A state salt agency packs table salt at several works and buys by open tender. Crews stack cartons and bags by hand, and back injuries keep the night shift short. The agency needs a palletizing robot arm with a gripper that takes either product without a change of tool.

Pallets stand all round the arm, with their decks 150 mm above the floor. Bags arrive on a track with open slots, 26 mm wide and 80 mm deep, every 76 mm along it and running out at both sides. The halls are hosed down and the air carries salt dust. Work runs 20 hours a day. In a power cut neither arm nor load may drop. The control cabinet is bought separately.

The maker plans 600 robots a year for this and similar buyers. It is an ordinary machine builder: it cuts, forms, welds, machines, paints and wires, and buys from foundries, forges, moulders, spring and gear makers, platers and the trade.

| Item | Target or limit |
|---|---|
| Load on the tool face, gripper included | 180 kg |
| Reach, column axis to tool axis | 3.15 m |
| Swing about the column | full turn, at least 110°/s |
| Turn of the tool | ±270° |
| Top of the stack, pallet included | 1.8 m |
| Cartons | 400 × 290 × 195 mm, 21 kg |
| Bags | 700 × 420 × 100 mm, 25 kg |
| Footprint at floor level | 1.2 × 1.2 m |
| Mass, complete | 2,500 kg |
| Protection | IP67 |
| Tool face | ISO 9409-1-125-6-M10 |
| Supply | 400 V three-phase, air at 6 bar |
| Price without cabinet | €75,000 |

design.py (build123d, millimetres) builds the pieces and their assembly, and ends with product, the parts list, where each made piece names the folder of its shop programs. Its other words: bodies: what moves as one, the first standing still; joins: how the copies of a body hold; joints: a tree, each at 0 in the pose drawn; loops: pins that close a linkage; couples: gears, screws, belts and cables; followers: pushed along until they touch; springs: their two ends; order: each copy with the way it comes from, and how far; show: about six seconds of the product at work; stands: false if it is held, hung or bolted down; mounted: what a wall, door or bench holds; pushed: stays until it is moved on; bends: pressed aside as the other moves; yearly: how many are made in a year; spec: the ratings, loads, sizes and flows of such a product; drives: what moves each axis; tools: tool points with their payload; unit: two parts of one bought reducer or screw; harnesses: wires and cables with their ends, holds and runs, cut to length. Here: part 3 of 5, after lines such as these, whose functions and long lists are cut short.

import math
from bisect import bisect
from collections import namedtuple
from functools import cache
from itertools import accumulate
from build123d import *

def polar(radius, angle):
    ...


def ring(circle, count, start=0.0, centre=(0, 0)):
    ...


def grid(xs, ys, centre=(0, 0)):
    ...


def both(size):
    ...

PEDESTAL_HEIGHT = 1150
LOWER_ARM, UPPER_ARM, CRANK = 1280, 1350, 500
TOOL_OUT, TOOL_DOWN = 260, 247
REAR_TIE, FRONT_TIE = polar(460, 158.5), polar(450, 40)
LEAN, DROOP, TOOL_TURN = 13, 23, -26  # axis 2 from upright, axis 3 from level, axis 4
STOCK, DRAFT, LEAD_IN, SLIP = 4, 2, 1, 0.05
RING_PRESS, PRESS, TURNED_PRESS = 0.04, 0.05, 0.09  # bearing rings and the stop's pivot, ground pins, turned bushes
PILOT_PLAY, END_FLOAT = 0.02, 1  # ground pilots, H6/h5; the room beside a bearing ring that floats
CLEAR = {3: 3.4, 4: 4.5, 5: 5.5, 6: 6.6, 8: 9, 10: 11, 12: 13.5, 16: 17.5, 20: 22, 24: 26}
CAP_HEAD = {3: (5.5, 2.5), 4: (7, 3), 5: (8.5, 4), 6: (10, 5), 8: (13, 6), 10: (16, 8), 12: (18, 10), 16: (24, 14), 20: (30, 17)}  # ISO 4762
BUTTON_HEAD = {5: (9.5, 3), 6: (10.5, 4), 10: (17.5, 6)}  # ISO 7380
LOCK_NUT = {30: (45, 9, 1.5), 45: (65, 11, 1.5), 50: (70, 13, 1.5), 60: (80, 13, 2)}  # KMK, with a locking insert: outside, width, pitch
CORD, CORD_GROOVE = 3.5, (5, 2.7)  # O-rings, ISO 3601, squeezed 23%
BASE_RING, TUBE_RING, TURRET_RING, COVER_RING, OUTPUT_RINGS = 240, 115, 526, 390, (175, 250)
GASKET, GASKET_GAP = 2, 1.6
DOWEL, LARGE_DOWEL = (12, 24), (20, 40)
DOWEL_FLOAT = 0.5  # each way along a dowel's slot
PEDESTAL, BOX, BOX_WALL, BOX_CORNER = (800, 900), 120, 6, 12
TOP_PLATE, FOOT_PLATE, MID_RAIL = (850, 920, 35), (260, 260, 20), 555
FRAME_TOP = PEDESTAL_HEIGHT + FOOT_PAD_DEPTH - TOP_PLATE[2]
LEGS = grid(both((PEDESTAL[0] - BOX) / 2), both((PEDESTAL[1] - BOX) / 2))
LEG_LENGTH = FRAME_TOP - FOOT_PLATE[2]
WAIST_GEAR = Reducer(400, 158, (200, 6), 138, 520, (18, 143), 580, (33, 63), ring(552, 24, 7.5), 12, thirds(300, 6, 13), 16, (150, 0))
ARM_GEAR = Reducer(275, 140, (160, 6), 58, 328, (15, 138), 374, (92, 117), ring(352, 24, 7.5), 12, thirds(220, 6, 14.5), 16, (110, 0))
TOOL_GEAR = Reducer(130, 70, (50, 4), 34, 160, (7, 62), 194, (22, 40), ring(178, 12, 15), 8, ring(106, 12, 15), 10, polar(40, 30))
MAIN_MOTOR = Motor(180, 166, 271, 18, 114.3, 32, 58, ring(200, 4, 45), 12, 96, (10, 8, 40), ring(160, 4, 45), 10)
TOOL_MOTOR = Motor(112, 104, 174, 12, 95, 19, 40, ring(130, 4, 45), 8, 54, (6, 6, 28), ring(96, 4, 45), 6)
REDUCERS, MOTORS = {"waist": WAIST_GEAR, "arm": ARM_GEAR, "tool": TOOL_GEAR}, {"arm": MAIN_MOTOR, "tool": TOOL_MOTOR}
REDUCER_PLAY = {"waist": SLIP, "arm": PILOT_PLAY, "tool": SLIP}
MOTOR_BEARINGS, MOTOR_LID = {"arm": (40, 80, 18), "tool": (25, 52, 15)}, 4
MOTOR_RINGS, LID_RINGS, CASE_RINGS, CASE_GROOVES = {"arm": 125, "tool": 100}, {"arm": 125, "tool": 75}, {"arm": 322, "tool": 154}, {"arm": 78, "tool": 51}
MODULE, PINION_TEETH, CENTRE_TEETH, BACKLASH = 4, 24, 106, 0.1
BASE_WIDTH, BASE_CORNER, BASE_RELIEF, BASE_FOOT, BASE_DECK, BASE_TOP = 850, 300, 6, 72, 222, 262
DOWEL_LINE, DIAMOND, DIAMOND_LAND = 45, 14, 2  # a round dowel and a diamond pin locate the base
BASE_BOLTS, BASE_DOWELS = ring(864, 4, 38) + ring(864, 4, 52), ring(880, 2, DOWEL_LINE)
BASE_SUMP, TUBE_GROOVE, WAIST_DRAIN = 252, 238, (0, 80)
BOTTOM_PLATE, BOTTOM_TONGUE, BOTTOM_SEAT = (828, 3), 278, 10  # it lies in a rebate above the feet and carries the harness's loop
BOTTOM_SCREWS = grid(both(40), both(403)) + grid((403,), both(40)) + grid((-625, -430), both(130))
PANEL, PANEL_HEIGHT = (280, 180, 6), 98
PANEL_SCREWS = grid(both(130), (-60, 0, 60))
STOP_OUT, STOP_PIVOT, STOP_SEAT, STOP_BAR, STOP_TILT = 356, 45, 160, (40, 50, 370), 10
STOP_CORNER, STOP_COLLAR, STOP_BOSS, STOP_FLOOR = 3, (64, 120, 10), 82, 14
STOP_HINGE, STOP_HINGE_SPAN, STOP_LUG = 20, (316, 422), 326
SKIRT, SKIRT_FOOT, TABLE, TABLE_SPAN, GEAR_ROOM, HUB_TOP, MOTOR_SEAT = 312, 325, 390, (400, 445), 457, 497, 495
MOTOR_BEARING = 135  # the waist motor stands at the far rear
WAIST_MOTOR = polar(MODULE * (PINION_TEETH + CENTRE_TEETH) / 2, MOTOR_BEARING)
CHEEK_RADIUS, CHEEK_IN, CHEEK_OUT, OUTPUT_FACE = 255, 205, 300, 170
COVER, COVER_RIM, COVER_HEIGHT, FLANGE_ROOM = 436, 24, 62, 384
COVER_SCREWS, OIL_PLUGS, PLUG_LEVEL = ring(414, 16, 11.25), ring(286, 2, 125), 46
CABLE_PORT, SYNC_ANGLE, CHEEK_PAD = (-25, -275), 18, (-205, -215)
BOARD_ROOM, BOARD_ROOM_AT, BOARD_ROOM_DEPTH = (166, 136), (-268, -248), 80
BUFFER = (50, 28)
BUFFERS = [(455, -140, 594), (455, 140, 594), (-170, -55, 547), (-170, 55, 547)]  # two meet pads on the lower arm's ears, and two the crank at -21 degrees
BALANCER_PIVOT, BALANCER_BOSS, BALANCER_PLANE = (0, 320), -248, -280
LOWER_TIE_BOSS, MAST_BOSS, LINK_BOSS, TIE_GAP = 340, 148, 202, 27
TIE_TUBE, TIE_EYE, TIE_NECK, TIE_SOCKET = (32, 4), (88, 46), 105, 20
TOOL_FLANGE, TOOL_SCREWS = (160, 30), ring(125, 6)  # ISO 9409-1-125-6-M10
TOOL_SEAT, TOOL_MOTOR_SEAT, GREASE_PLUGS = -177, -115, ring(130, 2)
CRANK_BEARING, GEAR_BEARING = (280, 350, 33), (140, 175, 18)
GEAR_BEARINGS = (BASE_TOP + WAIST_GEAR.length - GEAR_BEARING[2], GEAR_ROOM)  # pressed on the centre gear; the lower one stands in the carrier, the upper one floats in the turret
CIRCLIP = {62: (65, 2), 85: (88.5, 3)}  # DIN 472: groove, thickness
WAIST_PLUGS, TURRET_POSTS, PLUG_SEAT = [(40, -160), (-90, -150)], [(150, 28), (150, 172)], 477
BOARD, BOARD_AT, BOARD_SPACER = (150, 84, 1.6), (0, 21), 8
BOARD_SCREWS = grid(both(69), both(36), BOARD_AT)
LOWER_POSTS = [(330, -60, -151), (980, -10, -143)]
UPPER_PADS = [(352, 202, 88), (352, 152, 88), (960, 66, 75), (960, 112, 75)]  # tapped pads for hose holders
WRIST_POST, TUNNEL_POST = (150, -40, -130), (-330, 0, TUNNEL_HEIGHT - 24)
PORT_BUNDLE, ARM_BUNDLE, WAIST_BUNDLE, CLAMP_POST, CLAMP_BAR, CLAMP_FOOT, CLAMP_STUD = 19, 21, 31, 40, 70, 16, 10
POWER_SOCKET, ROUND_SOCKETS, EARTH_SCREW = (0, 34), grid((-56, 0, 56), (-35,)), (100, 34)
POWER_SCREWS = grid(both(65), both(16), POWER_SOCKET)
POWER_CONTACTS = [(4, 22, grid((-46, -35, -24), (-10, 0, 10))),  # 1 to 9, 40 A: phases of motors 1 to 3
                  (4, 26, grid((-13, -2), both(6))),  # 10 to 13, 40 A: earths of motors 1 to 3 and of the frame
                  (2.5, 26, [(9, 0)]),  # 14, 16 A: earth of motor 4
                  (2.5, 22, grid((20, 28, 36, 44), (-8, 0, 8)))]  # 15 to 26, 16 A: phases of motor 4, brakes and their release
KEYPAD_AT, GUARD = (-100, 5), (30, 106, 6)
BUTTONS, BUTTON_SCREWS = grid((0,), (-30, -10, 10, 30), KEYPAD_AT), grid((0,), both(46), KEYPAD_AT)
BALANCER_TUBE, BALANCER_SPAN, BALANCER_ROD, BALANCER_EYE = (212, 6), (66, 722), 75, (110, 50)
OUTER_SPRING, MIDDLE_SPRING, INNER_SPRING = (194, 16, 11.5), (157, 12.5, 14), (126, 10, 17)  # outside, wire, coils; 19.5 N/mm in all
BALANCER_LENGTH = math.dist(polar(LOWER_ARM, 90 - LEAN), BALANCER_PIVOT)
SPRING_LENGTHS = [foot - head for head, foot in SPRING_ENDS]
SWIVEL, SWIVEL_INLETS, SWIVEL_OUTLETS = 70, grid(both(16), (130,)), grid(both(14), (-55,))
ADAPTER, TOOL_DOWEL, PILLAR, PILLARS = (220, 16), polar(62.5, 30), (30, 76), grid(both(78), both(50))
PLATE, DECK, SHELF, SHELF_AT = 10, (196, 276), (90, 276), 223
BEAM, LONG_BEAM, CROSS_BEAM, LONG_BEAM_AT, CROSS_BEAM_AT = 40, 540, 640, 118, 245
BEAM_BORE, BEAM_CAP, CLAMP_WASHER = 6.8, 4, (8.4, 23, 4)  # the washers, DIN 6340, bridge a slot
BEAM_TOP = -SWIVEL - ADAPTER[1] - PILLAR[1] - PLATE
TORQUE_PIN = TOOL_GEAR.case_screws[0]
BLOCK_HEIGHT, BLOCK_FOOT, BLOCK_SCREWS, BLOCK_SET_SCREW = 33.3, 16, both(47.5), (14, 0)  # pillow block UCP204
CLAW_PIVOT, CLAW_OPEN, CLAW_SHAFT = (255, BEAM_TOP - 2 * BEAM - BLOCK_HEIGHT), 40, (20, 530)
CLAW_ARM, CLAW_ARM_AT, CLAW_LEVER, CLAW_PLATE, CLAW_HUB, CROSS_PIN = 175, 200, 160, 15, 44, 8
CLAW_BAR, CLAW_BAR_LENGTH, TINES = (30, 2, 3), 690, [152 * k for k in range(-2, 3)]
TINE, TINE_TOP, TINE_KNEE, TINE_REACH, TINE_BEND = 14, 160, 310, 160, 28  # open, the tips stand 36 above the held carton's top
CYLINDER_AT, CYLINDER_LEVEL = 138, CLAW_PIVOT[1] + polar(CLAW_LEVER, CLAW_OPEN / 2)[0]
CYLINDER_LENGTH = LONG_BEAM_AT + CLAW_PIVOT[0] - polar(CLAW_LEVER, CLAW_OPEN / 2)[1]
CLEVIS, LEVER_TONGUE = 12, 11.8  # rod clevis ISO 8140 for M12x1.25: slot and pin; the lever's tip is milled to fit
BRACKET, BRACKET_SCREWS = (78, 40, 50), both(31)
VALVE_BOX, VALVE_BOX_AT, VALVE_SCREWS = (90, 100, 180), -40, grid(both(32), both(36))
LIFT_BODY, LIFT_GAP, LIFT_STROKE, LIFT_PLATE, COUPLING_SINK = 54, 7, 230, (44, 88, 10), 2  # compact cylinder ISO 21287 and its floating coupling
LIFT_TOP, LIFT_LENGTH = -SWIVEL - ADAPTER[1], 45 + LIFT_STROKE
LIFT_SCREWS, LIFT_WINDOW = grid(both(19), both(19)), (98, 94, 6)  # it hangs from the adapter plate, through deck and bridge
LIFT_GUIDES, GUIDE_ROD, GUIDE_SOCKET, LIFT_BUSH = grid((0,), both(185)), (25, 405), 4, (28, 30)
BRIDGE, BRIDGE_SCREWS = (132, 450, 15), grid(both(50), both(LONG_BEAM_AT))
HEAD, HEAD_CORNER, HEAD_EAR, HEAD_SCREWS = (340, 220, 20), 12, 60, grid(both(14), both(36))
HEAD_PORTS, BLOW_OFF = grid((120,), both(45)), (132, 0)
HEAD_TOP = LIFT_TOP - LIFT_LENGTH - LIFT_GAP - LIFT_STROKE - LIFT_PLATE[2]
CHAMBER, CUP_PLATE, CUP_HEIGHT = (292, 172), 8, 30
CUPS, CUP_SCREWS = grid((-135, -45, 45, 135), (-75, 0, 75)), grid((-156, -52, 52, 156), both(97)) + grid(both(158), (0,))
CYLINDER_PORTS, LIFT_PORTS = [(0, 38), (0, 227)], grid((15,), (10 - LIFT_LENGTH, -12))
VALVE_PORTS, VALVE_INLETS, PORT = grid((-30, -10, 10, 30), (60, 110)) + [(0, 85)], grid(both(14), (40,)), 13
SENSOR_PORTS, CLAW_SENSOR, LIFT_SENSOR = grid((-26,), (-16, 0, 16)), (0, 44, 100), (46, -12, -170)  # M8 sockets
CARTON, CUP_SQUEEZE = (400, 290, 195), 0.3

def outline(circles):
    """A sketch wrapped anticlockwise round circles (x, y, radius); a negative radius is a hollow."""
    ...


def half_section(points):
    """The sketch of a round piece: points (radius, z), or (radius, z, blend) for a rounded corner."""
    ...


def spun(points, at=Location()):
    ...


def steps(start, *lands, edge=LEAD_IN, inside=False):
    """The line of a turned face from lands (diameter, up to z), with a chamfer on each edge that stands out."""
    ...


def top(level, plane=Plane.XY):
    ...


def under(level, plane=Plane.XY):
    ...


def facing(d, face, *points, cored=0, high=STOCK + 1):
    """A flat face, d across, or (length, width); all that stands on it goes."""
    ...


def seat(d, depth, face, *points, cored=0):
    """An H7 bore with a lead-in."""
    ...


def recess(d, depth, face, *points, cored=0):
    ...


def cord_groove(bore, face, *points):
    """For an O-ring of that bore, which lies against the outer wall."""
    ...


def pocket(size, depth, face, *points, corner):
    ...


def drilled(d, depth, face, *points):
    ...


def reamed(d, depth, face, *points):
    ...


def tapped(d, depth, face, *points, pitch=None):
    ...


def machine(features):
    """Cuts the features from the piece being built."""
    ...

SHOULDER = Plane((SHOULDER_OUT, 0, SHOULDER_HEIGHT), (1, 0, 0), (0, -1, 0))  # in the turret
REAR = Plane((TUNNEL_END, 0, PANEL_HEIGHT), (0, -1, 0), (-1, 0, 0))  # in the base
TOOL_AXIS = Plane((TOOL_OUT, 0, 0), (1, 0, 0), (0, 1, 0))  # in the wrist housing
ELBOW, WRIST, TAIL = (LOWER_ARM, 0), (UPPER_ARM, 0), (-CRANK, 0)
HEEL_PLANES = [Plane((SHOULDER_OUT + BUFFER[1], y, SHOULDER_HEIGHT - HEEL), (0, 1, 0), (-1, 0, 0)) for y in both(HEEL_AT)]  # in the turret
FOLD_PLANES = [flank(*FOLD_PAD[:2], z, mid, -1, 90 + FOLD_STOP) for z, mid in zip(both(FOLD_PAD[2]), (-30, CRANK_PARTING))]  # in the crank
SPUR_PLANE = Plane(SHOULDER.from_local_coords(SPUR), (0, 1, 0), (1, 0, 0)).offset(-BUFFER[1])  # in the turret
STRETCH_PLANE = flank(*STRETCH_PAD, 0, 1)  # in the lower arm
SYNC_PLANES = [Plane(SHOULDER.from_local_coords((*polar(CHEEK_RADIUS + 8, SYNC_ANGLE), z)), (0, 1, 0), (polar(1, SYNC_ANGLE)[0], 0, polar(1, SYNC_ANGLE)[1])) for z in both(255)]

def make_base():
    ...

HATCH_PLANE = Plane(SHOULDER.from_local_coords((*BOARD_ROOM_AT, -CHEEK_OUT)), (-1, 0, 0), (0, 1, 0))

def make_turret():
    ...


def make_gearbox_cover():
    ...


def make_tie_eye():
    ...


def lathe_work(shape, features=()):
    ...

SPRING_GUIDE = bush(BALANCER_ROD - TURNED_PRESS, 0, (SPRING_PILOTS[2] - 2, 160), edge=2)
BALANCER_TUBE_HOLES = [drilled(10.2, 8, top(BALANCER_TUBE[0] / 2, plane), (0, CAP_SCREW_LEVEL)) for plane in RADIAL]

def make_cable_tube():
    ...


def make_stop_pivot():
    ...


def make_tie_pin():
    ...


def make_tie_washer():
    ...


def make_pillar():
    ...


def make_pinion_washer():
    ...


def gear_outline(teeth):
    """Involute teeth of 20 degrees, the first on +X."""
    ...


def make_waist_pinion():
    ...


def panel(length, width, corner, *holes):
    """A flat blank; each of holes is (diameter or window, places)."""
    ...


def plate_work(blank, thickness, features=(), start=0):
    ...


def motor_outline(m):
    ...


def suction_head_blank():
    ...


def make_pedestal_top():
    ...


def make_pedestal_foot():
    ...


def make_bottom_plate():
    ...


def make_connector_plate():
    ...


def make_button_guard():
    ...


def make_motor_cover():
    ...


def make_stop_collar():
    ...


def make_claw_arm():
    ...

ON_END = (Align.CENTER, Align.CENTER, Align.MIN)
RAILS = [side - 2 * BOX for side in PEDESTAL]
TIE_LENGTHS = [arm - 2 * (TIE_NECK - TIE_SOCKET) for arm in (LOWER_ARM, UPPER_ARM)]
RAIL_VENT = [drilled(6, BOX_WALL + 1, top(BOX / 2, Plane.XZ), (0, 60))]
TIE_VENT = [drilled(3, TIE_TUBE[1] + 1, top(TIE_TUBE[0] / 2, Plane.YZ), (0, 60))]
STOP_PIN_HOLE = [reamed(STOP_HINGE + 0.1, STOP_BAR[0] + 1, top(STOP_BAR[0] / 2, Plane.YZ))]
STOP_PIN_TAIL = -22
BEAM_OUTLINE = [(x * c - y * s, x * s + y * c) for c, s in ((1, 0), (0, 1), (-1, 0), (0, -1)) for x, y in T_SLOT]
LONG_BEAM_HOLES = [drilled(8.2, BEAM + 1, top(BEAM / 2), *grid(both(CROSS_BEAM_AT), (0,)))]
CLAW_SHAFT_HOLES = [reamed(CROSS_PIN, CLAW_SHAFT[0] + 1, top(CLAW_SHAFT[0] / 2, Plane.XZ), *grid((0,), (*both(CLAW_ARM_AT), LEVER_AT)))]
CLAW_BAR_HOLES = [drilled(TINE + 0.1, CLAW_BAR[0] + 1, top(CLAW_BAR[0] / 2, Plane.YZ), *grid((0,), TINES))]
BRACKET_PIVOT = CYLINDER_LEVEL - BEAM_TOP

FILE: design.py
BRACKET_CUTS = [facing((24, 60), top(PLATE), (-29, 0), (36, 0), high=40), facing((16, 60), top(20), high=30), drilled(CLEAR[8], PLATE + 1, top(PLATE), *grid(BRACKET_SCREWS, (0,))),
                reamed(12, 10, under(-17, Plane.YZ), (0, BRACKET_PIVOT)), tapped(10, 19, under(8, Plane.YZ), (0, BRACKET_PIVOT))]
HEAD_CUTS = [pocket(CHAMBER, 4, under(0), corner=HEAD_CORNER), tapped(6, 13, under(0), *CUP_SCREWS), tapped(6, 10, top(HEAD[2]), *HEAD_SCREWS), tapped(20, 19, top(HEAD[2]), *HEAD_PORTS, pitch=1.5),
             tapped(12, 19, top(HEAD[2]), BLOW_OFF, pitch=1.5), recess(GUIDE_ROD[0] + 0.1, GUIDE_SOCKET, top(HEAD[2]), *LIFT_GUIDES), drilled(CLEAR[10], HEAD[2] - GUIDE_SOCKET + 1, top(HEAD[2] - GUIDE_SOCKET), *LIFT_GUIDES)]


def box_section(side, wall, corner, start, end, features=()):
    with BuildPart() as part:
        with BuildSketch(Plane.XY.offset(start)):
            RectangleRounded(side, side, corner)
            RectangleRounded(side - 2 * wall, side - 2 * wall, corner - wall, mode=Mode.SUBTRACT)
        extrude(amount=end - start)
        machine(features)
    return part.part


def tube(d, wall, start, end, features=()):
    with BuildPart() as part:
        with BuildSketch(Plane.XY.offset(start)):
            Circle(d / 2)
            Circle(d / 2 - wall, mode=Mode.SUBTRACT)
        extrude(amount=end - start)
        machine(features)
    return part.part


def make_pedestal_leg():
    return box_section(BOX, BOX_WALL, BOX_CORNER, 0, LEG_LENGTH)


def make_side_rail():
    return box_section(BOX, BOX_WALL, BOX_CORNER, 0, RAILS[0], RAIL_VENT)


def make_end_rail():
    return box_section(BOX, BOX_WALL, BOX_CORNER, 0, RAILS[1], RAIL_VENT)


def make_lower_tie_tube():
    return tube(*TIE_TUBE, 0, TIE_LENGTHS[0], TIE_VENT)


def make_upper_tie_tube():
    return tube(*TIE_TUBE, 0, TIE_LENGTHS[1], TIE_VENT)


def make_balancer_tube():
    return tube(*BALANCER_TUBE, *BALANCER_SPAN, BALANCER_TUBE_HOLES)


def make_balancer_spring():
    """The three springs are wound right, left and right, so that they can't mesh."""
    return tube(*OUTER_SPRING[:2], 0, SPRING_LENGTHS[0])


def make_middle_spring():
    return tube(*MIDDLE_SPRING[:2], 0, SPRING_LENGTHS[1])


def make_inner_spring():
    return tube(*INNER_SPRING[:2], 0, SPRING_LENGTHS[2])


def make_spring_guide():
    """It sits on the rod, behind the piston, and keeps the slender inner spring straight."""
    return lathe_work(SPRING_GUIDE)


def make_stop_pin():
    return plate_work(panel(*STOP_BAR[:2], STOP_CORNER), STOP_BAR[2], STOP_PIN_HOLE, STOP_PIN_TAIL)


def beam(length, features=()):
    with BuildPart() as part:
        with BuildSketch(Plane.YZ):
            Polygon(*BEAM_OUTLINE, align=None)
            Circle(BEAM_BORE / 2, mode=Mode.SUBTRACT)
        extrude(amount=length / 2, both=True)
        machine(features)
    return part.part


def make_long_beam():
    return beam(LONG_BEAM, LONG_BEAM_HOLES)


def make_cross_beam():
    return beam(CROSS_BEAM)


def make_claw_shaft():
    with BuildPart() as shaft:
        Cylinder(CLAW_SHAFT[0] / 2, CLAW_SHAFT[1])
        machine(CLAW_SHAFT_HOLES)
    return shaft.part


def make_claw_bar():
    return box_section(*CLAW_BAR, *both(CLAW_BAR_LENGTH / 2), CLAW_BAR_HOLES)


def make_tine():
    with BuildPart() as tine:
        with BuildLine():
            FilletPolyline((TINE_TOP, 0), (TINE_KNEE, 0), (TINE_KNEE, -TINE_REACH), radius=TINE_BEND)
        with BuildSketch(Plane.YZ.offset(TINE_TOP)):
            Circle(TINE / 2)
        sweep()
        chamfer([e for f in tine.faces().filter_by(GeomType.PLANE) for e in f.edges()], LEAD_IN)
    return tine.part


def make_cylinder_bracket():
    with BuildPart() as bracket:
        Box(*BRACKET, align=ON_END)
        machine(BRACKET_CUTS)
    return bracket.part


def make_suction_head():
    return plate_work(suction_head_blank(), HEAD[2], HEAD_CUTS)


def make_measurement_board():
    return plate_work(panel(*BOARD[:2], 3, (3.2, [(x - BOARD_AT[0], y - BOARD_AT[1]) for x, y in BOARD_SCREWS])), BOARD[2])


# ---------------------------------------------------------------- bought parts

def rounds(start, *lands, bore=0):
    return spun([(bore / 2, start), *steps(start, *lands, edge=0), (bore / 2, lands[-1][1])])


def hexagon(flats, z0, z1, mode=Mode.ADD):
    with BuildSketch(Plane.XY.offset(z0)) as sketch:
        RegularPolygon(flats / 2, 6, major_radius=False)
    extrude(sketch.sketch, amount=z1 - z0, mode=mode)


def pegs(d, z0, z1, places=((0, 0),), mode=Mode.ADD, on=Plane.XY):
    add([on * Pos(*p) * peg for peg in [rounds(z0, (d, z1))] for p in places], mode=mode)


def holes(d, z0, z1, places=((0, 0),), on=Plane.XY):
    pegs(d, z0, z1, places, Mode.SUBTRACT, on)


def block(xs, ys, zs, mode=Mode.ADD):
    with Locations((xs[0], ys[0], zs[0])):
        Box(xs[1] - xs[0], ys[1] - ys[0], zs[1] - zs[0], align=Align.MIN, mode=mode)


@cache
def cap_screw(d, length):
    head, key = CAP_HEAD[d]
    with BuildPart() as screw:
        revolve(half_section([(0, -length), (d / 2 - 0.5, -length), (d / 2, 0.5 - length), (d / 2, 0), (head / 2, 0), (head / 2, 0.9 * d), (head / 2 - 0.1 * d, d), (0, d)]), Axis.Z)
        hexagon(key, 0.45 * d, d, Mode.SUBTRACT)
    return screw.part


@cache
def button_screw(d, length):
    head, key = BUTTON_HEAD[d]
    with BuildPart() as screw:
        revolve(half_section([(0, -length), (d / 2, -length), (d / 2, 0), (head / 2, 0), (head / 2, 0.15 * d), (0.42 * d, 0.55 * d), (0, 0.55 * d)]), Axis.Z)
        hexagon(key, 0.2 * d, d, Mode.SUBTRACT)
    return screw.part


@cache
def hexagon_bolt(d, length, flats, head):
    with BuildPart() as bolt:
        pegs(d, -length, 0)
        hexagon(flats, 0, head)
    return bolt.part


@cache
def set_screw(d, length):
    with BuildPart() as screw:
        revolve(half_section([(0, -length), *steps(-length, (d, 0), edge=0.5), (0, 0)]), Axis.Z)
        hexagon(d / 2, -d / 3, 0, Mode.SUBTRACT)
    return screw.part


@cache
def washer(bore, d, thickness):
    return rounds(0, (d, thickness), bore=bore)


@cache
def dowel(d, length):
    return spun([(0, 0), *steps(0, (d, length), edge=d / 10), (0, length)])


def dowel_slot(d, z0, z1, at):
    """A radial H7 slot: a spigot centres the part, and the dowel sets only its angle."""
    with BuildPart() as room:
        with BuildSketch(Plane.XY.offset(z0)):
            with Locations(at):
                SlotOverall(d + 2 * DOWEL_FLOAT, d, rotation=math.degrees(math.atan2(at[1], at[0])))
        extrude(amount=z1 - z0)
    return room.part


def diamond_pin(d, length):
    """Its head bears on two lands, across the line to the round dowel, which runs along X."""
    with BuildPart() as pin:
        revolve(half_section([(0, 0), *steps(0, (d + RING_PRESS / 2, length / 2), (d - SLIP, length), edge=d / 10), (0, length)]), Axis.Z)
        with BuildSketch(Plane.XY.offset(length / 2)):
            Circle(d)
            side = [(DIAMOND_LAND / 2, -d / 2), (DIAMOND / 2, 0), (DIAMOND_LAND / 2, d / 2)]
            Polygon(*side, *((-x, -y) for x, y in side), align=None, mode=Mode.SUBTRACT)
        extrude(amount=length / 2, mode=Mode.SUBTRACT)
    return pin.part


@cache
def spring_pin():
    """Drawn as it sits; free, it is 0.6 larger."""
    with BuildPart() as pin:
        add(dowel(CROSS_PIN + PRESS, 40))
        holes(CROSS_PIN - 3, 0, 40)
        block((0, CROSS_PIN), both(0.5), (0, 40), Mode.SUBTRACT)
    return pin.part


@cache
def stud(d, length):
    return rounds(-length, (d, 0))


@cache
def o_ring(bore):
    with BuildPart() as part:
        Torus((bore + CORD) / 2, CORD / 2)
    return part.part


@cache
def lock_nut(d):
    outside, width, _ = LOCK_NUT[d]
    with BuildPart() as part:
        revolve(half_section([(d / 2, 0), (outside / 2 - 4, 0), (outside / 2, 2), (outside / 2, width), (d / 2, width)]), Axis.Z)
        with PolarLocations(outside / 2, 4):
            Box(5, 6, 3 * width, mode=Mode.SUBTRACT)
    return part.part

@cache
def circlip(d):
    groove, thickness = CIRCLIP[d]
    with BuildPart() as clip:
        pegs(groove, 0, thickness)
        holes(d - 5, 0, thickness)
        block((0, d), both(6), (0, thickness), Mode.SUBTRACT)
        eyes = grid((d / 2 - 4.5,), both(9))
        pegs(7, 0, thickness, eyes)
        holes(3, 0, thickness, eyes)
    return clip.part


@cache
def lip_seal(bore, d, width):
    return spun([(bore / 2 + 1, 0), (d / 2, 0), (d / 2, width), (d / 2 - 1.5, width), (d / 2 - 1.5, 2), (bore / 2 + 2.5, 2), (bore / 2 + 2, width - 1), (bore / 2, width - 1), (bore / 2, width - 3)])


@cache
def end_cap():
    return spun([(37, 0), (39.5, 0), (40.15, 1.5), (40.15, 10), (0, 10), (0, 7), (37, 7)])


@cache
def bearing(size, kind):
    """Outer ring, and inner ring with its row of rollers or balls; a taper opens toward +z."""
    bore, d, width = size
    at = lambda share: bore / 2 + share * (d - bore) / 2
    race = {"taper": [(at(0.6), 0), (at(0.85), width)], "spherical": [(at(0.62), 0), (at(0.8), 0.3 * width), (at(0.8), 0.7 * width), (at(0.62), width)],
            "ball": [(at(0.55), 0), (at(0.55), 0.25 * width), (at(0.78), 0.5 * width), (at(0.55), 0.75 * width), (at(0.55), width)]}[kind]
    outer = spun([*race, (d / 2, width), (d / 2, 0)])
    with BuildPart() as inner:
        revolve(half_section([(bore / 2, 0), *((r - 0.04, z) for r, z in race), (bore / 2, width)]), Axis.Z)
        add([rounds(z, (d, z + 1.5), bore=2 * at(0.3)) for z in (0, width - 1.5)], mode=Mode.SUBTRACT)
    return outer, inner.part


def race_line(g, play):
    """Where carrier and case meet: the two main bearings, with the cycloid discs between them."""
    r, (z0, z1) = g.carrier / 2 + play, g.case_span
    ball, discs = (g.case - g.carrier) / 6, (g.case - g.carrier) / 4
    return [(r + out, z0 + share * (z1 - z0)) for out, share in ((0, 0), (0, 0.1), (ball, 0.18), (0, 0.26), (0, 0.32), (discs, 0.35), (discs, 0.65), (0, 0.68), (0, 0.74), (ball, 0.82), (0, 0.9), (0, 1))]


@cache
def reducer_case(which):
    g = REDUCERS[which]
    land = g.case - REDUCER_PLAY[which]
    upper = [(land, 88), (490, g.case_span[1])] if g is WAIST_GEAR else [(land, g.case_span[1])]
    with BuildPart() as case:
        revolve(half_section([*steps(g.case_span[0], (land, g.flange_span[0]), (g.flange, g.flange_span[1]), *upper), *race_line(g, 0.05)[::-1]]), Axis.Z)
        holes(CLEAR[g.size], *g.flange_span, g.case_screws)
        if g is WAIST_GEAR:
            machine([cord_groove(TURRET_RING, top(g.flange_span[1]))])
        else:
            low, high = (CASE_GROOVES[which] + side for side in both(CORD_GROOVE[0] / 2))
            add(rounds(low, (g.case, high), bore=g.case - 2 * CORD_GROOVE[1]), mode=Mode.SUBTRACT)
    return case.part


@cache
def reducer_carrier(which):
    g = REDUCERS[which]
    with BuildPart() as carrier:
        revolve(half_section([(0, -g.spigot[1]), *steps(-g.spigot[1], (g.spigot[0] - REDUCER_PLAY[which], 0), (g.carrier, 3))[:-2], *race_line(g, 0), (g.carrier / 2, g.length), (0, g.length)]), Axis.Z)
        if g is WAIST_GEAR:
            Hole(g.bore / 2)
            machine([cord_groove(BASE_RING, under(0)), seat(*GEAR_BEARING[1:], top(g.length)), recess(162, GEAR_BEARING[2] + 2, top(g.length))])
        else:
            holes(g.bore, g.length - 40, g.length)
        if g is ARM_GEAR:
            holes(188, g.length - 22, g.length)
            pegs(62, g.length - 22, g.length - 6, ring(120, 3))  # spur gears of the three cranks
            holes(CLEAR[16], 0, g.length, g.output_screws)
            holes(26, g.length - 5, g.length, g.output_screws)
        else:
            holes(g.output_size, 0, 2 * g.output_size, g.output_screws)
        add(dowel_slot(10 if g is TOOL_GEAR else DOWEL[0], 0, 14, g.dowel), mode=Mode.SUBTRACT)
    return carrier.part


@cache
def input_gear(which):
    """From the motor's flange face."""
    m, g = MOTORS[which], REDUCERS[which]
    with BuildPart() as gear:
        pegs(g.bore - 1, -m.shaft_length - 20, -6)
        add(rounds(-m.shaft_length - 20, (CAP_HEAD[m.centre][0] + 2, -m.shaft_length - 8), (CLEAR[m.centre], 0)), mode=Mode.SUBTRACT)
        holes(m.shaft + 0.02, -m.shaft_length - 2, 0)
        block((0, m.shaft / 2 + m.key[1] / 2), both(m.key[0] / 2), (-m.shaft_length - 2, 0), Mode.SUBTRACT)
    return gear.part


def centre_gear():
    with BuildPart() as gear:
        extrude(Plane.XY.offset(426) * gear_outline(CENTRE_TEETH), amount=25, dir=(0, 0, 1))
        journal, low, high = GEAR_BEARING[0] + RING_PRESS, *GEAR_BEARINGS
        add(spun([(0, 385), *steps(385, (WAIST_GEAR.bore - 1, low), (journal, low + GEAR_BEARING[2]), (148, high), (journal, high + GEAR_BEARING[2])), (0, high + GEAR_BEARING[2])]))
        Hole(63)
    return gear.part


@cache
def motor(which):
    """Housing, stator, rotor, bearing, brake and resolver; the flange face is z = 0, the shaft points down, the sockets to -x."""
    m = MOTORS[which]
    room, (journal, race, wide) = m.body - 14, MOTOR_BEARINGS[which]
    wall = round(0.58 * m.length)
    back = wall + wide
    with BuildPart() as housing:
        extrude(panel(m.flange, m.flange, 16, (CLEAR[m.size], m.screws)), amount=m.plate)
        extrude(motor_outline(m), amount=m.length)
        for z in (wall, m.length - 58):  # seams of the brake housing and the connection box
            extrude(Plane.XY.offset(z) * (panel(300, 300, 1) - motor_outline(m).scale(0.98)), amount=2, mode=Mode.SUBTRACT)
        pegs(m.pilot - PILOT_PLAY, -4, 0)
        pegs(26, -m.body / 2 - 18, -m.body / 2, motor_sockets(m), on=Plane.YZ)
        add(rounds(-4, (journal + 1, 2), (race, 2 + wide), (room, wall), (race, back), (0.75 * room, m.length)), mode=Mode.SUBTRACT)
        holes(5, m.length - 12, m.length, m.lid_screws)
        machine([cord_groove(MOTOR_RINGS[which], under(0)), cord_groove(LID_RINGS[which], top(m.length))])
    with BuildPart() as stator:
        add(rounds(wide + 6, (room - 12, wide + 20), (room, wall - 18), (room - 12, wall - 4), bore=m.rotor + 2))
    with BuildPart() as rotor:
        add(rounds(-m.shaft_length, (m.shaft, -6), (journal - 0.04, 2 + wide), (journal + 8, wide + 20), (m.rotor, wall - 18), (journal + 8, wall), (journal - 0.04, back + 42)))
        block((m.shaft / 2 - m.key[1] * 5 / 8, m.shaft), both(m.key[0] / 2), (3 - m.shaft_length, 3 - m.shaft_length + m.key[2]), Mode.SUBTRACT)
        holes(m.centre, -m.shaft_length, 24 - m.shaft_length)
    return housing.part, stator.part, rotor.part, rounds(0, (race, wide), bore=journal), rounds(back, (0.75 * room, back + 26), bore=journal + 1), rounds(back + 26, (journal + 24, back + 42), bore=journal + 1)


def motor_sockets(m):
    return grid(both(17), (m.length - 30,))


def motor_bearing_levels(which):
    return (2, round(0.58 * MOTORS[which].length))


@cache
def motor_key(which):
    m = MOTORS[which]
    with BuildPart() as key:
        block((m.shaft / 2 - m.key[1] * 5 / 8, m.shaft / 2 + m.key[1] * 3 / 8), both(m.key[0] / 2), (3 - m.shaft_length, 3 - m.shaft_length + m.key[2]))
    return key.part


@cache
def oil_plug(d=20, length=14, head=(25, 4)):
    with BuildPart() as plug:
        add(rounds(-length, (d, 0), head))
        hexagon(d / 2, -3, 4, Mode.SUBTRACT)
    return plug.part


@cache
def buffer():
    return spun([(0, -15), (5, -15), (5, 0), (BUFFER[0] / 2, 0), (BUFFER[0] / 2 - 3, BUFFER[1], 6), (0, BUFFER[1])])


@cache
def sync_cap():
    return spun([(0, -12), (5, -12), (5, 0), (21, 0), (19, 18, 4), (0, 18)])


@cache
def cable_gland():
    with BuildPart() as gland:
        add(rounds(-8, (50, 0), (82, 4), (40, 16), bore=PORT_BUNDLE))
        holes(CLEAR[5], 0, 4, ring(70, 2))
    return gland.part


@cache
def harness_post():
    with BuildPart() as post:
        pegs(10, -CLAMP_STUD, CLAMP_POST + CLAMP_STUD)
        hexagon(17, 0, CLAMP_POST)
    return post.part


@cache
def harness_clamp(bore):
    """A rubber-lined ring on a tapped foot; the bundle lies along x."""
    middle = [(0, CLAMP_FOOT + bore / 2)]
    with BuildPart() as clamp:
        pegs(16, 0, CLAMP_FOOT)
        pegs(bore + 10, -10, 10, middle, on=Plane.YZ)
        holes(bore, -10, 10, middle, Plane.YZ)
        holes(10, 0, 11)
    return clamp.part


@cache
def board_spacer():
    with BuildPart() as spacer:
        add(hexagon_bolt(3, 6, 5.5, BOARD_SPACER))
        holes(3, 2, BOARD_SPACER)
    return spacer.part


def battery():
    with BuildPart() as pack:
        extrude(panel(78, 30, 4, (CLEAR[3], grid(both(34), (0,)))), amount=2)
        extrude(panel(56, 30, 6), amount=17)
    return pack.part


def brake_release():
    with BuildPart() as unit:
        extrude(Pos(*KEYPAD_AT) * panel(22, 102, 3), amount=-16)
        pegs(12, 0, PANEL[2] + 1, BUTTONS)
        holes(3, -10, 0, BUTTON_SCREWS)
    return unit.part


def power_socket():
    with BuildPart() as socket:
        extrude(panel(140, 43, 4, (CLEAR[4], grid(both(65), both(16)))), amount=4)
        extrude(panel(118, 42, 4), amount=28)
        extrude(panel(110, 34, 3), amount=-14)
        block(both(54), both(17), (12, 28), Mode.SUBTRACT)
        for d, height, places in POWER_CONTACTS:
            pegs(d, 12, height, places)
    return socket.part


@cache
def round_socket():
    with BuildPart() as socket:
        add(rounds(-14, (20, 0), (23, 22)))
        hexagon(27, 0, 5)
        holes(19, 8, 22)
    return socket.part


def air_inlet():
    with BuildPart() as inlet:
        add(rounds(-22, (17, -12), (20, 24)))
        hexagon(27, 0, 7)
        Hole(3)
    return inlet.part


@cache
def slot_nut():
    """Under the lips of a slot whose face is z = 0."""
    with BuildPart() as part:
        with BuildSketch(Plane.YZ):
            Polygon((-3.9, -1), (-3.9, -4.5), (-9, -4.5), (-9, -7), (-5.5, -10.5), (5.5, -10.5), (9, -7), (9, -4.5), (3.9, -4.5), (3.9, -1), align=None)
        extrude(amount=11, both=True)
        holes(8, -11, 0)
    return part.part


@cache
def beam_cap():
    with BuildPart() as cap:
        extrude(panel(BEAM, BEAM, 4), amount=BEAM_CAP)
        chamfer(cap.edges().group_by(Axis.Z)[-1], LEAD_IN)
        pegs(BEAM_BORE + TURNED_PRESS, -10, 0)
    return cap.part


@cache
def pillow_block():
    """Housing and insert; the foot is z = 0 and the shaft lies along x."""
    with BuildPart() as housing:
        extrude(panel(38, 127, 10, ((13, 19, 6.4), grid((0,), BLOCK_SCREWS))), amount=BLOCK_FOOT)
        pegs(64, -10.5, 10.5, [(0, BLOCK_HEIGHT)], on=Plane.YZ)
        add(Plane.YZ * Pos(0, BLOCK_HEIGHT) * rounds(-20, (30, -7.05), (40.1, 7.05), (30, 20)), mode=Mode.SUBTRACT)
    with BuildPart() as insert:
        add(Plane.YZ * Pos(0, BLOCK_HEIGHT) * rounds(-12.7, (29, -7), (40, 7), (29, 18.3), bore=CLAW_SHAFT[0]))
        holes(6, BLOCK_HEIGHT, BLOCK_HEIGHT + 15, [BLOCK_SET_SCREW])
    return housing.part, insert.part


def slot_sensor(face, span):
    """A position sensor on a cylinder's side at x = face, with its foot in the T-slot."""
    with BuildPart() as sensor:
        for x0, x1, half in ((-3, -1, 3.2), (-1, 0, 2.5), (0, 12, 6)):
            block((face + x0, face + x1), both(half), span)
    return sensor.part


@cache
def claw_cylinder():
    """Barrel, rod and position sensor of an ISO 15552 cylinder, along z from its rear eye; the pins lie along x."""
    with BuildPart() as sensor:
        add(Rot(0, 0, 90) * slot_sensor(24.5, (62, 203)))
        pegs(8, -CLAW_SENSOR[1], -36, [CLAW_SENSOR[::2]], on=Plane.XZ)
    with BuildPart() as barrel:
        for z0, z1, side in ((25, 52, 54), (52, 213, 49), (213, 240, 54)):
            extrude(Plane.XY.offset(z0) * panel(side, side, 7), amount=z1 - z0)
        block(both(7.9), both(12), (0, 25))
        pegs(24, -7.9, 7.9, on=Plane.YZ)
        holes(12, -8, 8, on=Plane.YZ)
        add(rounds(60, (40, 200), (16.1, 240)), mode=Mode.SUBTRACT)
        pegs(12, 27, 40, CYLINDER_PORTS, on=Plane.XZ)
        add(sensor.part, mode=Mode.SUBTRACT)
    with BuildPart() as rod:
        add(rounds(60, (39.9, 90), (16, CYLINDER_LENGTH - 40)))
        block(both(CLEVIS), both(CLEVIS), (CYLINDER_LENGTH - 4 * CLEVIS, CYLINDER_LENGTH + 14))
        block(both(CLEVIS / 2 + 0.1), both(CLEVIS), (CYLINDER_LENGTH - 2 * CLEVIS, CYLINDER_LENGTH + 14), Mode.SUBTRACT)
        holes(CLEVIS, *both(CLEVIS), [(0, CYLINDER_LENGTH)], Plane.YZ)
    return barrel.part, rod.part, sensor.part


@cache
def clevis_pin():
    """The pin and its clip, about the middle of the clevis."""
    with BuildPart() as clip:
        add(rounds(CLEVIS + 0.3, (16, CLEVIS + 1.3), bore=11.5))
        block((0, CLEVIS), both(1), (0, 2 * CLEVIS), Mode.SUBTRACT)
    return rounds(-CLEVIS - 3, (18, -CLEVIS), (CLEVIS - SLIP, CLEVIS + 0.2), (11.5, CLEVIS + 1.3), (CLEVIS - SLIP, CLEVIS + 4)), clip.part


@cache
def shoulder_screw():
    with BuildPart() as screw:
        add(rounds(-41, (10, -25), (11.95, 0), (18, 9)))
        hexagon(6, 4, 9, Mode.SUBTRACT)
    return screw.part


@cache
def lift_cylinder():
    """Barrel, rod with its coupling, and position sensor, hanging from z = 0, fully out."""
    half, foot = LIFT_BODY / 2, -LIFT_LENGTH - LIFT_GAP - LIFT_STROKE
    with BuildPart() as sensor:
        add(Pos(0, LIFT_SENSOR[1]) * slot_sensor(half, (12 - LIFT_LENGTH, -10)))
        pegs(8, half, LIFT_SENSOR[0], [LIFT_SENSOR[1:]], on=Plane.YZ)
    with BuildPart() as barrel:
        extrude(panel(LIFT_BODY, LIFT_BODY, 5), amount=-LIFT_LENGTH)
        add(sensor.part, mode=Mode.SUBTRACT)
        holes(6, -16, 0, LIFT_SCREWS)
        add(rounds(-LIFT_LENGTH, (12.1, 13 - LIFT_LENGTH), (40, -12)), mode=Mode.SUBTRACT)
        pegs(12, half, half + PORT, LIFT_PORTS, on=Plane.YZ)
    with BuildPart() as slide:
        extrude(Plane.XY.offset(foot) * panel(*LIFT_PLATE[:2], 4, (CLEAR[6], HEAD_SCREWS)), amount=-LIFT_PLATE[2])
        holes(11, foot - COUPLING_SINK, foot, HEAD_SCREWS)
        add(rounds(foot, (24, foot + 5), (12, 13 - LIFT_LENGTH), (39.9, 33 - LIFT_LENGTH)))
    return barrel.part, slide.part, sensor.part


@cache
def swivel():
    """Core and ring of a rotary feed-through; both its faces are ISO 9409-1-125-6-M10."""
    with BuildPart() as core:
        add(rounds(-SWIVEL, (160, -40), (150, -4), (160, 0), (80 - SLIP, 5), bore=70))
        holes(80, -SWIVEL, 8 - SWIVEL)
        holes(CLEAR[10], -SWIVEL, 0, TOOL_SCREWS)
        for z in (-SWIVEL, -11):
            add(dowel_slot(10, z, z + 11, TOOL_DOWEL), mode=Mode.SUBTRACT)
        pegs(16, -94, -74, SWIVEL_OUTLETS, on=Plane.YZ)
    with BuildPart() as collar:
        extrude(Plane.XY.offset(-39.95) * outline([(0, 0, 100), (14, 128, 20), (-14, 128, 20)]), amount=35.9, dir=(0, 0, 1))
        holes(150.1, -40, 0)
        holes(15.5, -20, 0, [TORQUE_PIN])
        pegs(16, -5, 4, SWIVEL_INLETS)
    return core.part, collar.part


def valve_box():
    with BuildPart() as box:
        extrude(panel(*VALVE_BOX[:2], 8), amount=VALVE_BOX[2])
        fillet(box.edges().group_by(Axis.Z)[-1], 4)
        holes(6, 0, 14, VALVE_SCREWS)
        pegs(12, -VALVE_BOX[1] / 2 - PORT, 0, VALVE_PORTS, on=Plane.XZ)
        pegs(16, 0, VALVE_BOX[1] / 2 + PORT, VALVE_INLETS, on=Plane.XZ)
        pegs(8, -PORT, 0, SENSOR_PORTS)
    return box.part


@cache
def suction_cup():
    """A bellows cup on its hollow stem, whose flow valve shuts while the cup is uncovered."""
    bellows = [(9, -10), (27, -15), (15, -18), (28, -22), (17, -26), (30, -CUP_HEIGHT)]
    with BuildPart() as stem:
        add(rounds(-10, (18, -7), (12, CUP_PLATE)))
        hexagon(17, -7, 0)
        Hole(2.5)
    return stem.part, spun([(2.5, -10), *bellows, *((r - 4, z) for r, z in bellows[:0:-1]), (2.5, -13)])


def ejector():
    with BuildPart() as part:
        pegs(20, -12, 0)
        hexagon(27, 0, 10)
        pegs(30, 10, 22)  # non-return valve, on the vacuum side
        pegs(26, 22, 62)
        pegs(12, 62, 74)
        pegs(22, 0, 60, [(0, 36)], on=Plane.XZ)  # silencer
        holes(4, -12, 74)
        holes(8, 0, 60, [(0, 36)], Plane.XZ)
    return part.part


def blow_off_inlet():
    with BuildPart() as part:
        add(rounds(-10, (12, 30)))
        hexagon(17, 0, 16)
        Hole(2)
    return part.part


def vacuum_switch():
    with BuildPart() as part:
        add(rounds(-12, (20, 44), (8, 52)))
        hexagon(27, 0, 8)
    return part.part


@cache
def vent():
    with BuildPart() as part:
        add(rounds(-10, (12, 0), (16, 7)))
        hexagon(17, 0, 4)
    return part.part


def carton():
    with BuildPart() as part:
        block(both(CARTON[0] / 2), both(CARTON[1] / 2), (-CARTON[2], 0))
    return part.part


# ---------------------------------------------------------------- places

OVER, ABOUT, ALONG_X = Rot(180, 0, 0), Rot(0, 180, 0), Plane.YZ.location
up = lambda z: Pos(0, 0, z)
MOUNT = up(PEDESTAL_HEIGHT)
AT_SHOULDER = MOUNT * SHOULDER.location
AT_ELBOW = AT_SHOULDER * Pos(*polar(LOWER_ARM, 90 - LEAN))
AT_WRIST = AT_ELBOW * Pos(*polar(UPPER_ARM, -DROOP))
LEANING, DROOPING = Rot(0, 0, 90 - LEAN), Rot(0, 0, -DROOP)
IN_LOWER, IN_UPPER = AT_SHOULDER * LEANING, AT_ELBOW * DROOPING
AT_ROD = AT_SHOULDER * Pos(*polar(-CRANK, -DROOP)) * LEANING
ROD_ENDS = [AT_ROD, AT_ROD * Pos(*ELBOW)]
CHEEKS, ELBOW_SIDES, WRIST_SIDES = ([at, at * ABOUT] for at in (AT_SHOULDER, AT_ELBOW, AT_WRIST))
OUTPUTS = [AT_SHOULDER * DROOPING * up(OUTPUT_FACE), IN_LOWER * OVER * up(OUTPUT_FACE)]
AT_WAIST, AT_REAR, AT_HATCH = MOUNT * up(BASE_TOP), MOUNT * REAR.location, MOUNT * HATCH_PLANE.location
BASE_PINS = [MOUNT * Pos(*p, -LARGE_DOWEL[1] / 2) * Rot(0, 0, DOWEL_LINE) for p in BASE_DOWELS]
AT_BOTTOM = MOUNT * up(BOTTOM_SEAT - BOTTOM_PLATE[1])
AT_BOARDS, AT_STOP = AT_HATCH * up(-BOARD_ROOM_DEPTH), MOUNT * Pos(STOP_OUT, 0, STOP_PIVOT)
MAIN_MOTORS = [MOUNT * Pos(*WAIST_MOTOR, MOTOR_SEAT) * Rot(0, 0, 180), *(at * up(CHEEK_OUT + COVER_HEIGHT) * Rot(0, 0, 90) for at in CHEEKS[::-1])]  # axes 1, 2, 3
MAIN_ROTORS = [MAIN_MOTORS[0] * Rot(0, 0, MOTOR_BEARING + 180 / PINION_TEETH), *MAIN_MOTORS[1:]]
AT_PINION = MAIN_ROTORS[0] * up(-MAIN_MOTOR.shaft_length - 13)
AT_TOOL = AT_WRIST * TOOL_AXIS.location
AT_TOOL_MOTOR, AT_TOOL_GEAR = AT_TOOL * up(TOOL_MOTOR_SEAT) * Rot(0, 0, -90), AT_TOOL * up(TOOL_FLANGE[1] - TOOL_DOWN)
TIE_PINS = [AT_SHOULDER * Pos(*REAR_TIE, LOWER_TIE_BOSS) * LEANING, AT_ELBOW * Pos(*REAR_TIE, LOWER_TIE_BOSS) * LEANING * Rot(0, 0, 180),
            AT_ELBOW * Pos(*FRONT_TIE, LINK_BOSS) * DROOPING * OVER, AT_WRIST * Pos(*FRONT_TIE, MAST_BOSS) * DROOPING * Rot(0, 0, 180)]
TIE_EYES = [at * up(TIE_GAP) for at in TIE_PINS]
BALANCER_WAY = Vector(BALANCER_PIVOT) - Vector(polar(LOWER_ARM, 90 - LEAN))
AT_LUG = AT_ELBOW * up(BALANCER_PLANE) * Rot(0, 0, math.degrees(math.atan2(BALANCER_WAY.Y, BALANCER_WAY.X))) * OVER
AT_EYE, AT_BALANCER = AT_LUG * Pos(BALANCER_LENGTH, 0) * Rot(0, 0, 180), AT_LUG * ALONG_X
BALANCER_PINS = [at * up(BALANCER_PLANE - BALANCER_BOSS) for at in (AT_LUG, AT_EYE)]
PIVOT_BEARINGS = [AT_ELBOW * up(212) * OVER, AT_ELBOW * up(292), *(at * up(92) for at in WRIST_SIDES)]
CORD_SUNK, SQUEEZED = CORD_GROOVE[1] / 2, up((GASKET_GAP - GASKET) / 2)
AT_SWIVEL = AT_TOOL * up(-TOOL_DOWN)
GRIP = AT_SWIVEL * Rot(0, 0, TOOL_TURN)
HALVES = [GRIP, GRIP * Rot(0, 0, 180)]
CLAWS = [at * Pos(0, *CLAW_PIVOT) * ALONG_X * Rot(0, 0, CLAW_OPEN - 90) for at in HALVES]
CYLINDERS = [at * Pos(CYLINDER_AT, -LONG_BEAM_AT, CYLINDER_LEVEL) * Rot(-90, 0, 0) for at in HALVES]
BRACKETS = [at * Pos(CYLINDER_AT, -LONG_BEAM_AT, BEAM_TOP) for at in HALVES]
BLOCKS = [at * Pos(x, CLAW_PIVOT[0], BEAM_TOP - 2 * BEAM) * OVER for at in HALVES for x in both(CROSS_BEAM_AT)]
AT_VALVES, AT_HEAD = GRIP * Pos(SHELF_AT, VALVE_BOX_AT, BEAM_TOP + PLATE), GRIP * up(HEAD_TOP)
AT_CUPS = AT_HEAD * up(-HEAD[2] - GASKET_GAP - CUP_PLATE)
RAIL_LEVELS = (MID_RAIL, FRAME_TOP - BOX / 2)
AT_LIFT, AT_BRIDGE = GRIP * up(LIFT_TOP), GRIP * up(BEAM_TOP - BEAM - BRIDGE[2])
SLEEVES = [AT_BRIDGE * Pos(*p) for p in LIFT_GUIDES]
LONG_BEAMS, CROSS_BEAMS = [at * Pos(0, -LONG_BEAM_AT, BEAM_TOP - BEAM / 2) for at in HALVES], [at * Pos(-CROSS_BEAM_AT, 0, BEAM_TOP - 1.5 * BEAM) * Rot(0, 0, 90) for at in HALVES]
ROD_SIDES = [at * turn for at in ROD_ENDS for turn in (Rot(), OVER)]
BUFFER_SEATS = [*(MOUNT * Pos(*p) for p in BUFFERS), *(MOUNT * plane.location for plane in HEEL_PLANES), *(AT_SHOULDER * DROOPING * plane.location for plane in FOLD_PLANES), IN_LOWER * STRETCH_PLANE.location,
                MOUNT * SPUR_PLANE.location]
TIE_POSTS = [*(IN_LOWER * Pos(*p) * OVER for p in LOWER_POSTS), *(IN_UPPER * Pos(x, y, -z) * OVER for x, y, z in UPPER_PADS[::3])]
HOSE_POSTS = [MOUNT * Pos(*TURRET_POSTS[0], PLUG_SEAT), AT_WRIST * Pos(*WRIST_POST) * OVER, MOUNT * Pos(*TUNNEL_POST) * OVER, MOUNT * Pos(*TURRET_POSTS[1], PLUG_SEAT)]
WAIST_CLAMPS, ARM_CLAMPS = [at * up(CLAMP_POST) for at in HOSE_POSTS[::2]], [*(at * up(CLAMP_STUD - CLAMP_BAR) * OVER for at in TIE_POSTS), HOSE_POSTS[1] * up(CLAMP_POST)]
MOTOR_CLAMP = HOSE_POSTS[3] * up(CLAMP_POST)

if __name__ == "__main__":
    gearbox_cover, motor_cover, tie_eye, tie_pin, tie_washer = make_gearbox_cover(), make_motor_cover(), make_tie_eye(), make_tie_pin(), make_tie_washer()
    leg, foot, side_rail, end_rail = make_pedestal_leg(), make_pedestal_foot(), make_side_rail(), make_end_rail()
    pillar, tine, claw_arm = make_pillar(), make_tine(), make_claw_arm()
    assembly = Compound(children=[
        *[Pos(x, y) * Rot(0, 0, 90 * (x * y < 0)) * foot for x, y in LEGS],  # Pedestal foot
        *[Pos(x, y, FOOT_PLATE[2]) * leg for x, y in LEGS],  # Pedestal leg
        *[Pos(-RAILS[0] / 2, y, z) * ALONG_X * side_rail for y in both(LEGS[3][1]) for z in RAIL_LEVELS],  # Side rail
        *[Pos(x, RAILS[1] / 2, z) * Rot(90, 0, 0) * end_rail for x in both(LEGS[3][0]) for z in RAIL_LEVELS],  # End rail
        up(FRAME_TOP) * make_pedestal_top(),  # Pedestal top-1
        BASE_PINS[0] * dowel(*LARGE_DOWEL),  # Base dowel-1
        BASE_PINS[1] * diamond_pin(*LARGE_DOWEL),  # Diamond pin-1
        MOUNT * make_base(),  # Base-1
        *[MOUNT * Pos(*p, BASE_FOOT) * washer(25, 44, 4) for p in BASE_BOLTS],  # Base washer
        *[MOUNT * Pos(*p, BASE_FOOT + 4) * hexagon_bolt(24, 100, 36, 15) for p in BASE_BOLTS],  # Base bolt
        MOUNT * make_cable_tube(),  # Cable tube-1
        MOUNT * up(TUBE_GROOVE) * o_ring(TUBE_RING),  # Tube O-ring-1
        MOUNT * Pos(*WAIST_DRAIN, BASE_DECK) * OVER * oil_plug(),  # Drain plug-1
        AT_BOTTOM * make_bottom_plate(),  # Bottom plate-1
        *[AT_BOTTOM * Pos(*p) * OVER * button_screw(5, 12) for p in BOTTOM_SCREWS],  # Bottom screw
        AT_REAR * make_connector_plate(),  # Connector plate-1
        *[AT_REAR * Pos(*p, PANEL[2]) * cap_screw(6, 16) for p in PANEL_SCREWS],  # Connector plate screw
        AT_REAR * Pos(*POWER_SOCKET, PANEL[2]) * power_socket(),  # Power socket-1
        *[AT_REAR * Pos(*p, PANEL[2] + 4) * cap_screw(4, 10) for p in POWER_SCREWS],  # Socket screw
        *[AT_REAR * Pos(*p, PANEL[2]) * round_socket() for p in ROUND_SOCKETS[::2]],  # Signal socket
        AT_REAR * Pos(*ROUND_SOCKETS[1], PANEL[2]) * air_inlet(),  # Air inlet-1
        AT_REAR * Pos(*EARTH_SCREW) * OVER * washer(6.4, 12, 1.6),  # Earth washer-1
        AT_REAR * Pos(*EARTH_SCREW, -1.6) * OVER * cap_screw(6, 8),  # Earth screw-1
        AT_REAR * brake_release(),  # Brake release unit-1
        AT_REAR * up(PANEL[2]) * make_button_guard(),  # Button guard-1
        *[AT_REAR * Pos(*p, PANEL[2] + GUARD[2]) * cap_screw(3, 20) for p in BUTTON_SCREWS],  # Brake release screw
        AT_STOP * make_stop_pin(),  # Stop pin-1
        AT_STOP * ALONG_X * up(STOP_HINGE_SPAN[0] - STOP_OUT) * make_stop_pivot(),  # Stop pivot-1
        MOUNT * Pos(STOP_OUT, 0, STOP_SEAT) * make_stop_collar(),  # Stop collar-1
        AT_WAIST * reducer_carrier("waist"),  # Waist reducer carrier-1
        AT_WAIST * reducer_case("waist"),  # Waist reducer case-1
        MOUNT * Rot(0, 0, MOTOR_BEARING) * centre_gear(),  # Centre gear-1
        AT_WAIST * up(CORD_SUNK) * o_ring(BASE_RING),  # Base O-ring-1
        MOUNT * up(SKIRT_FOOT - CORD_SUNK) * o_ring(TURRET_RING),  # Turret O-ring-1
        *[MOUNT * Pos(*p, BASE_DECK) * OVER * cap_screw(16, 65) for p in WAIST_GEAR.output_screws],  # Waist carrier screw
        *[AT_WAIST * Pos(*p, WAIST_GEAR.flange_span[0]) * OVER * cap_screw(12, 50) for p in WAIST_GEAR.case_screws],  # Waist case screw
        *[at * Pos(*g.dowel, -12) * dowel(*DOWEL) for at, g in zip([AT_WAIST, *OUTPUTS], (WAIST_GEAR, ARM_GEAR, ARM_GEAR))],  # Reducer dowel
        *[MOUNT * up(z) * bearing(GEAR_BEARING, "ball")[0] for z in GEAR_BEARINGS[::-1]],  # Gear bearing outer
        *[MOUNT * up(z) * bearing(GEAR_BEARING, "ball")[1] for z in GEAR_BEARINGS[::-1]],  # Gear bearing inner
        MOUNT * up(HUB_TOP) * OVER * lip_seal(120, 150, 12),  # Tube seal-1
        MOUNT * make_turret(),  # Turret-1
        *[at * oil_plug() for at in [*(MOUNT * Pos(*p, PLUG_SEAT) for p in WAIST_PLUGS), *(c * Pos(*p, CHEEK_OUT + PLUG_LEVEL) for c in CHEEKS for p in OIL_PLUGS)]],  # Oil plug
        *[at * buffer() for at in BUFFER_SEATS],  # Buffer
        *[MOUNT * plane.location * sync_cap() for plane in SYNC_PLANES],  # Calibration cap
        AT_PINION * make_waist_pinion(),  # Waist pinion-1

        AT_PINION * make_pinion_washer(),  # Pinion washer-1
        AT_PINION * up(7) * OVER * cap_screw(10, 25),  # Pinion screw-1
        *[at * motor("arm")[0] for at in MAIN_MOTORS],  # Motor housing
        *[at * motor("arm")[1] for at in MAIN_MOTORS],  # Motor stator
        *[at * motor("arm")[2] for at in MAIN_ROTORS],  # Motor rotor
        *[at * up(z) * motor("arm")[3] for at in MAIN_MOTORS for z in motor_bearing_levels("arm")],  # Motor bearing
        *[at * motor("arm")[4] for at in MAIN_MOTORS],  # Motor brake
        *[at * motor("arm")[5] for at in MAIN_MOTORS],  # Motor resolver
        *[at * motor_key("arm") for at in MAIN_ROTORS],  # Motor key
        *[at * up(CORD_SUNK) * o_ring(MOTOR_RINGS["arm"]) for at in MAIN_MOTORS],  # Motor O-ring
        *[at * Pos(*p, MAIN_MOTOR.plate) * cap_screw(12, 35) for at in MAIN_MOTORS for p in MAIN_MOTOR.screws],  # Motor screw
        *[at * up(MAIN_MOTOR.length - CORD_SUNK) * o_ring(LID_RINGS["arm"]) for at in MAIN_MOTORS],  # Motor cover O-ring
        *[at * up(MAIN_MOTOR.length) * motor_cover for at in MAIN_MOTORS],  # Motor cover
        *[at * Pos(*p, m.length + MOTOR_LID) * button_screw(5, 12) for at, m in [*((at, MAIN_MOTOR) for at in MAIN_MOTORS), (AT_TOOL_MOTOR, TOOL_MOTOR)] for p in m.lid_screws],  # Motor cover screw
        *[at * up(OUTPUT_FACE) * reducer_case("arm") for at in CHEEKS],  # Arm reducer case
        *[at * reducer_carrier("arm") for at in OUTPUTS],  # Arm reducer carrier
        *[at * up(OUTPUT_FACE + CASE_GROOVES["arm"]) * o_ring(CASE_RINGS["arm"]) for at in CHEEKS],  # Arm case O-ring
        *[at * up(-CORD_SUNK) * o_ring(OUTPUT_RINGS[0]) for at in OUTPUTS],  # Inner output O-ring
        *[at * up(-CORD_SUNK) * o_ring(OUTPUT_RINGS[1]) for at in OUTPUTS],  # Outer output O-ring
        *[at * input_gear("arm") for at in MAIN_ROTORS[:0:-1]],  # Arm input gear
        *[at * up(-MAIN_MOTOR.shaft_length - 8) * OVER * cap_screw(10, 25) for at in MAIN_ROTORS[:0:-1]],  # Arm gear screw
        *[at * Pos(*p, OUTPUT_FACE + ARM_GEAR.flange_span[1]) * cap_screw(12, 45) for at in CHEEKS for p in ARM_GEAR.case_screws],  # Arm case screw
        *[at * Pos(*p, ARM_GEAR.length - 5) * cap_screw(16, 160) for at in OUTPUTS for p in ARM_GEAR.output_screws],  # Arm carrier screw
        *[at * up(CHEEK_OUT) * gearbox_cover for at in CHEEKS],  # Gearbox cover
        *[at * up(CHEEK_OUT + CORD_SUNK) * o_ring(COVER_RING) for at in CHEEKS],  # Cover O-ring
        *[at * Pos(*p, CHEEK_OUT + COVER_RIM) * cap_screw(10, 40) for at in CHEEKS for p in COVER_SCREWS],  # Cover screw
        *[AT_SHOULDER * Pos(*CABLE_PORT) * turn * up(CHEEK_OUT - 6) * cable_gland() for turn in (Rot(), ABOUT)],  # Cable gland
        *[AT_SHOULDER * Pos(*CABLE_PORT) * turn * Pos(*p, CHEEK_OUT - 2) * button_screw(5, 12) for turn in (Rot(), ABOUT) for p in ring(70, 2)],  # Gland screw
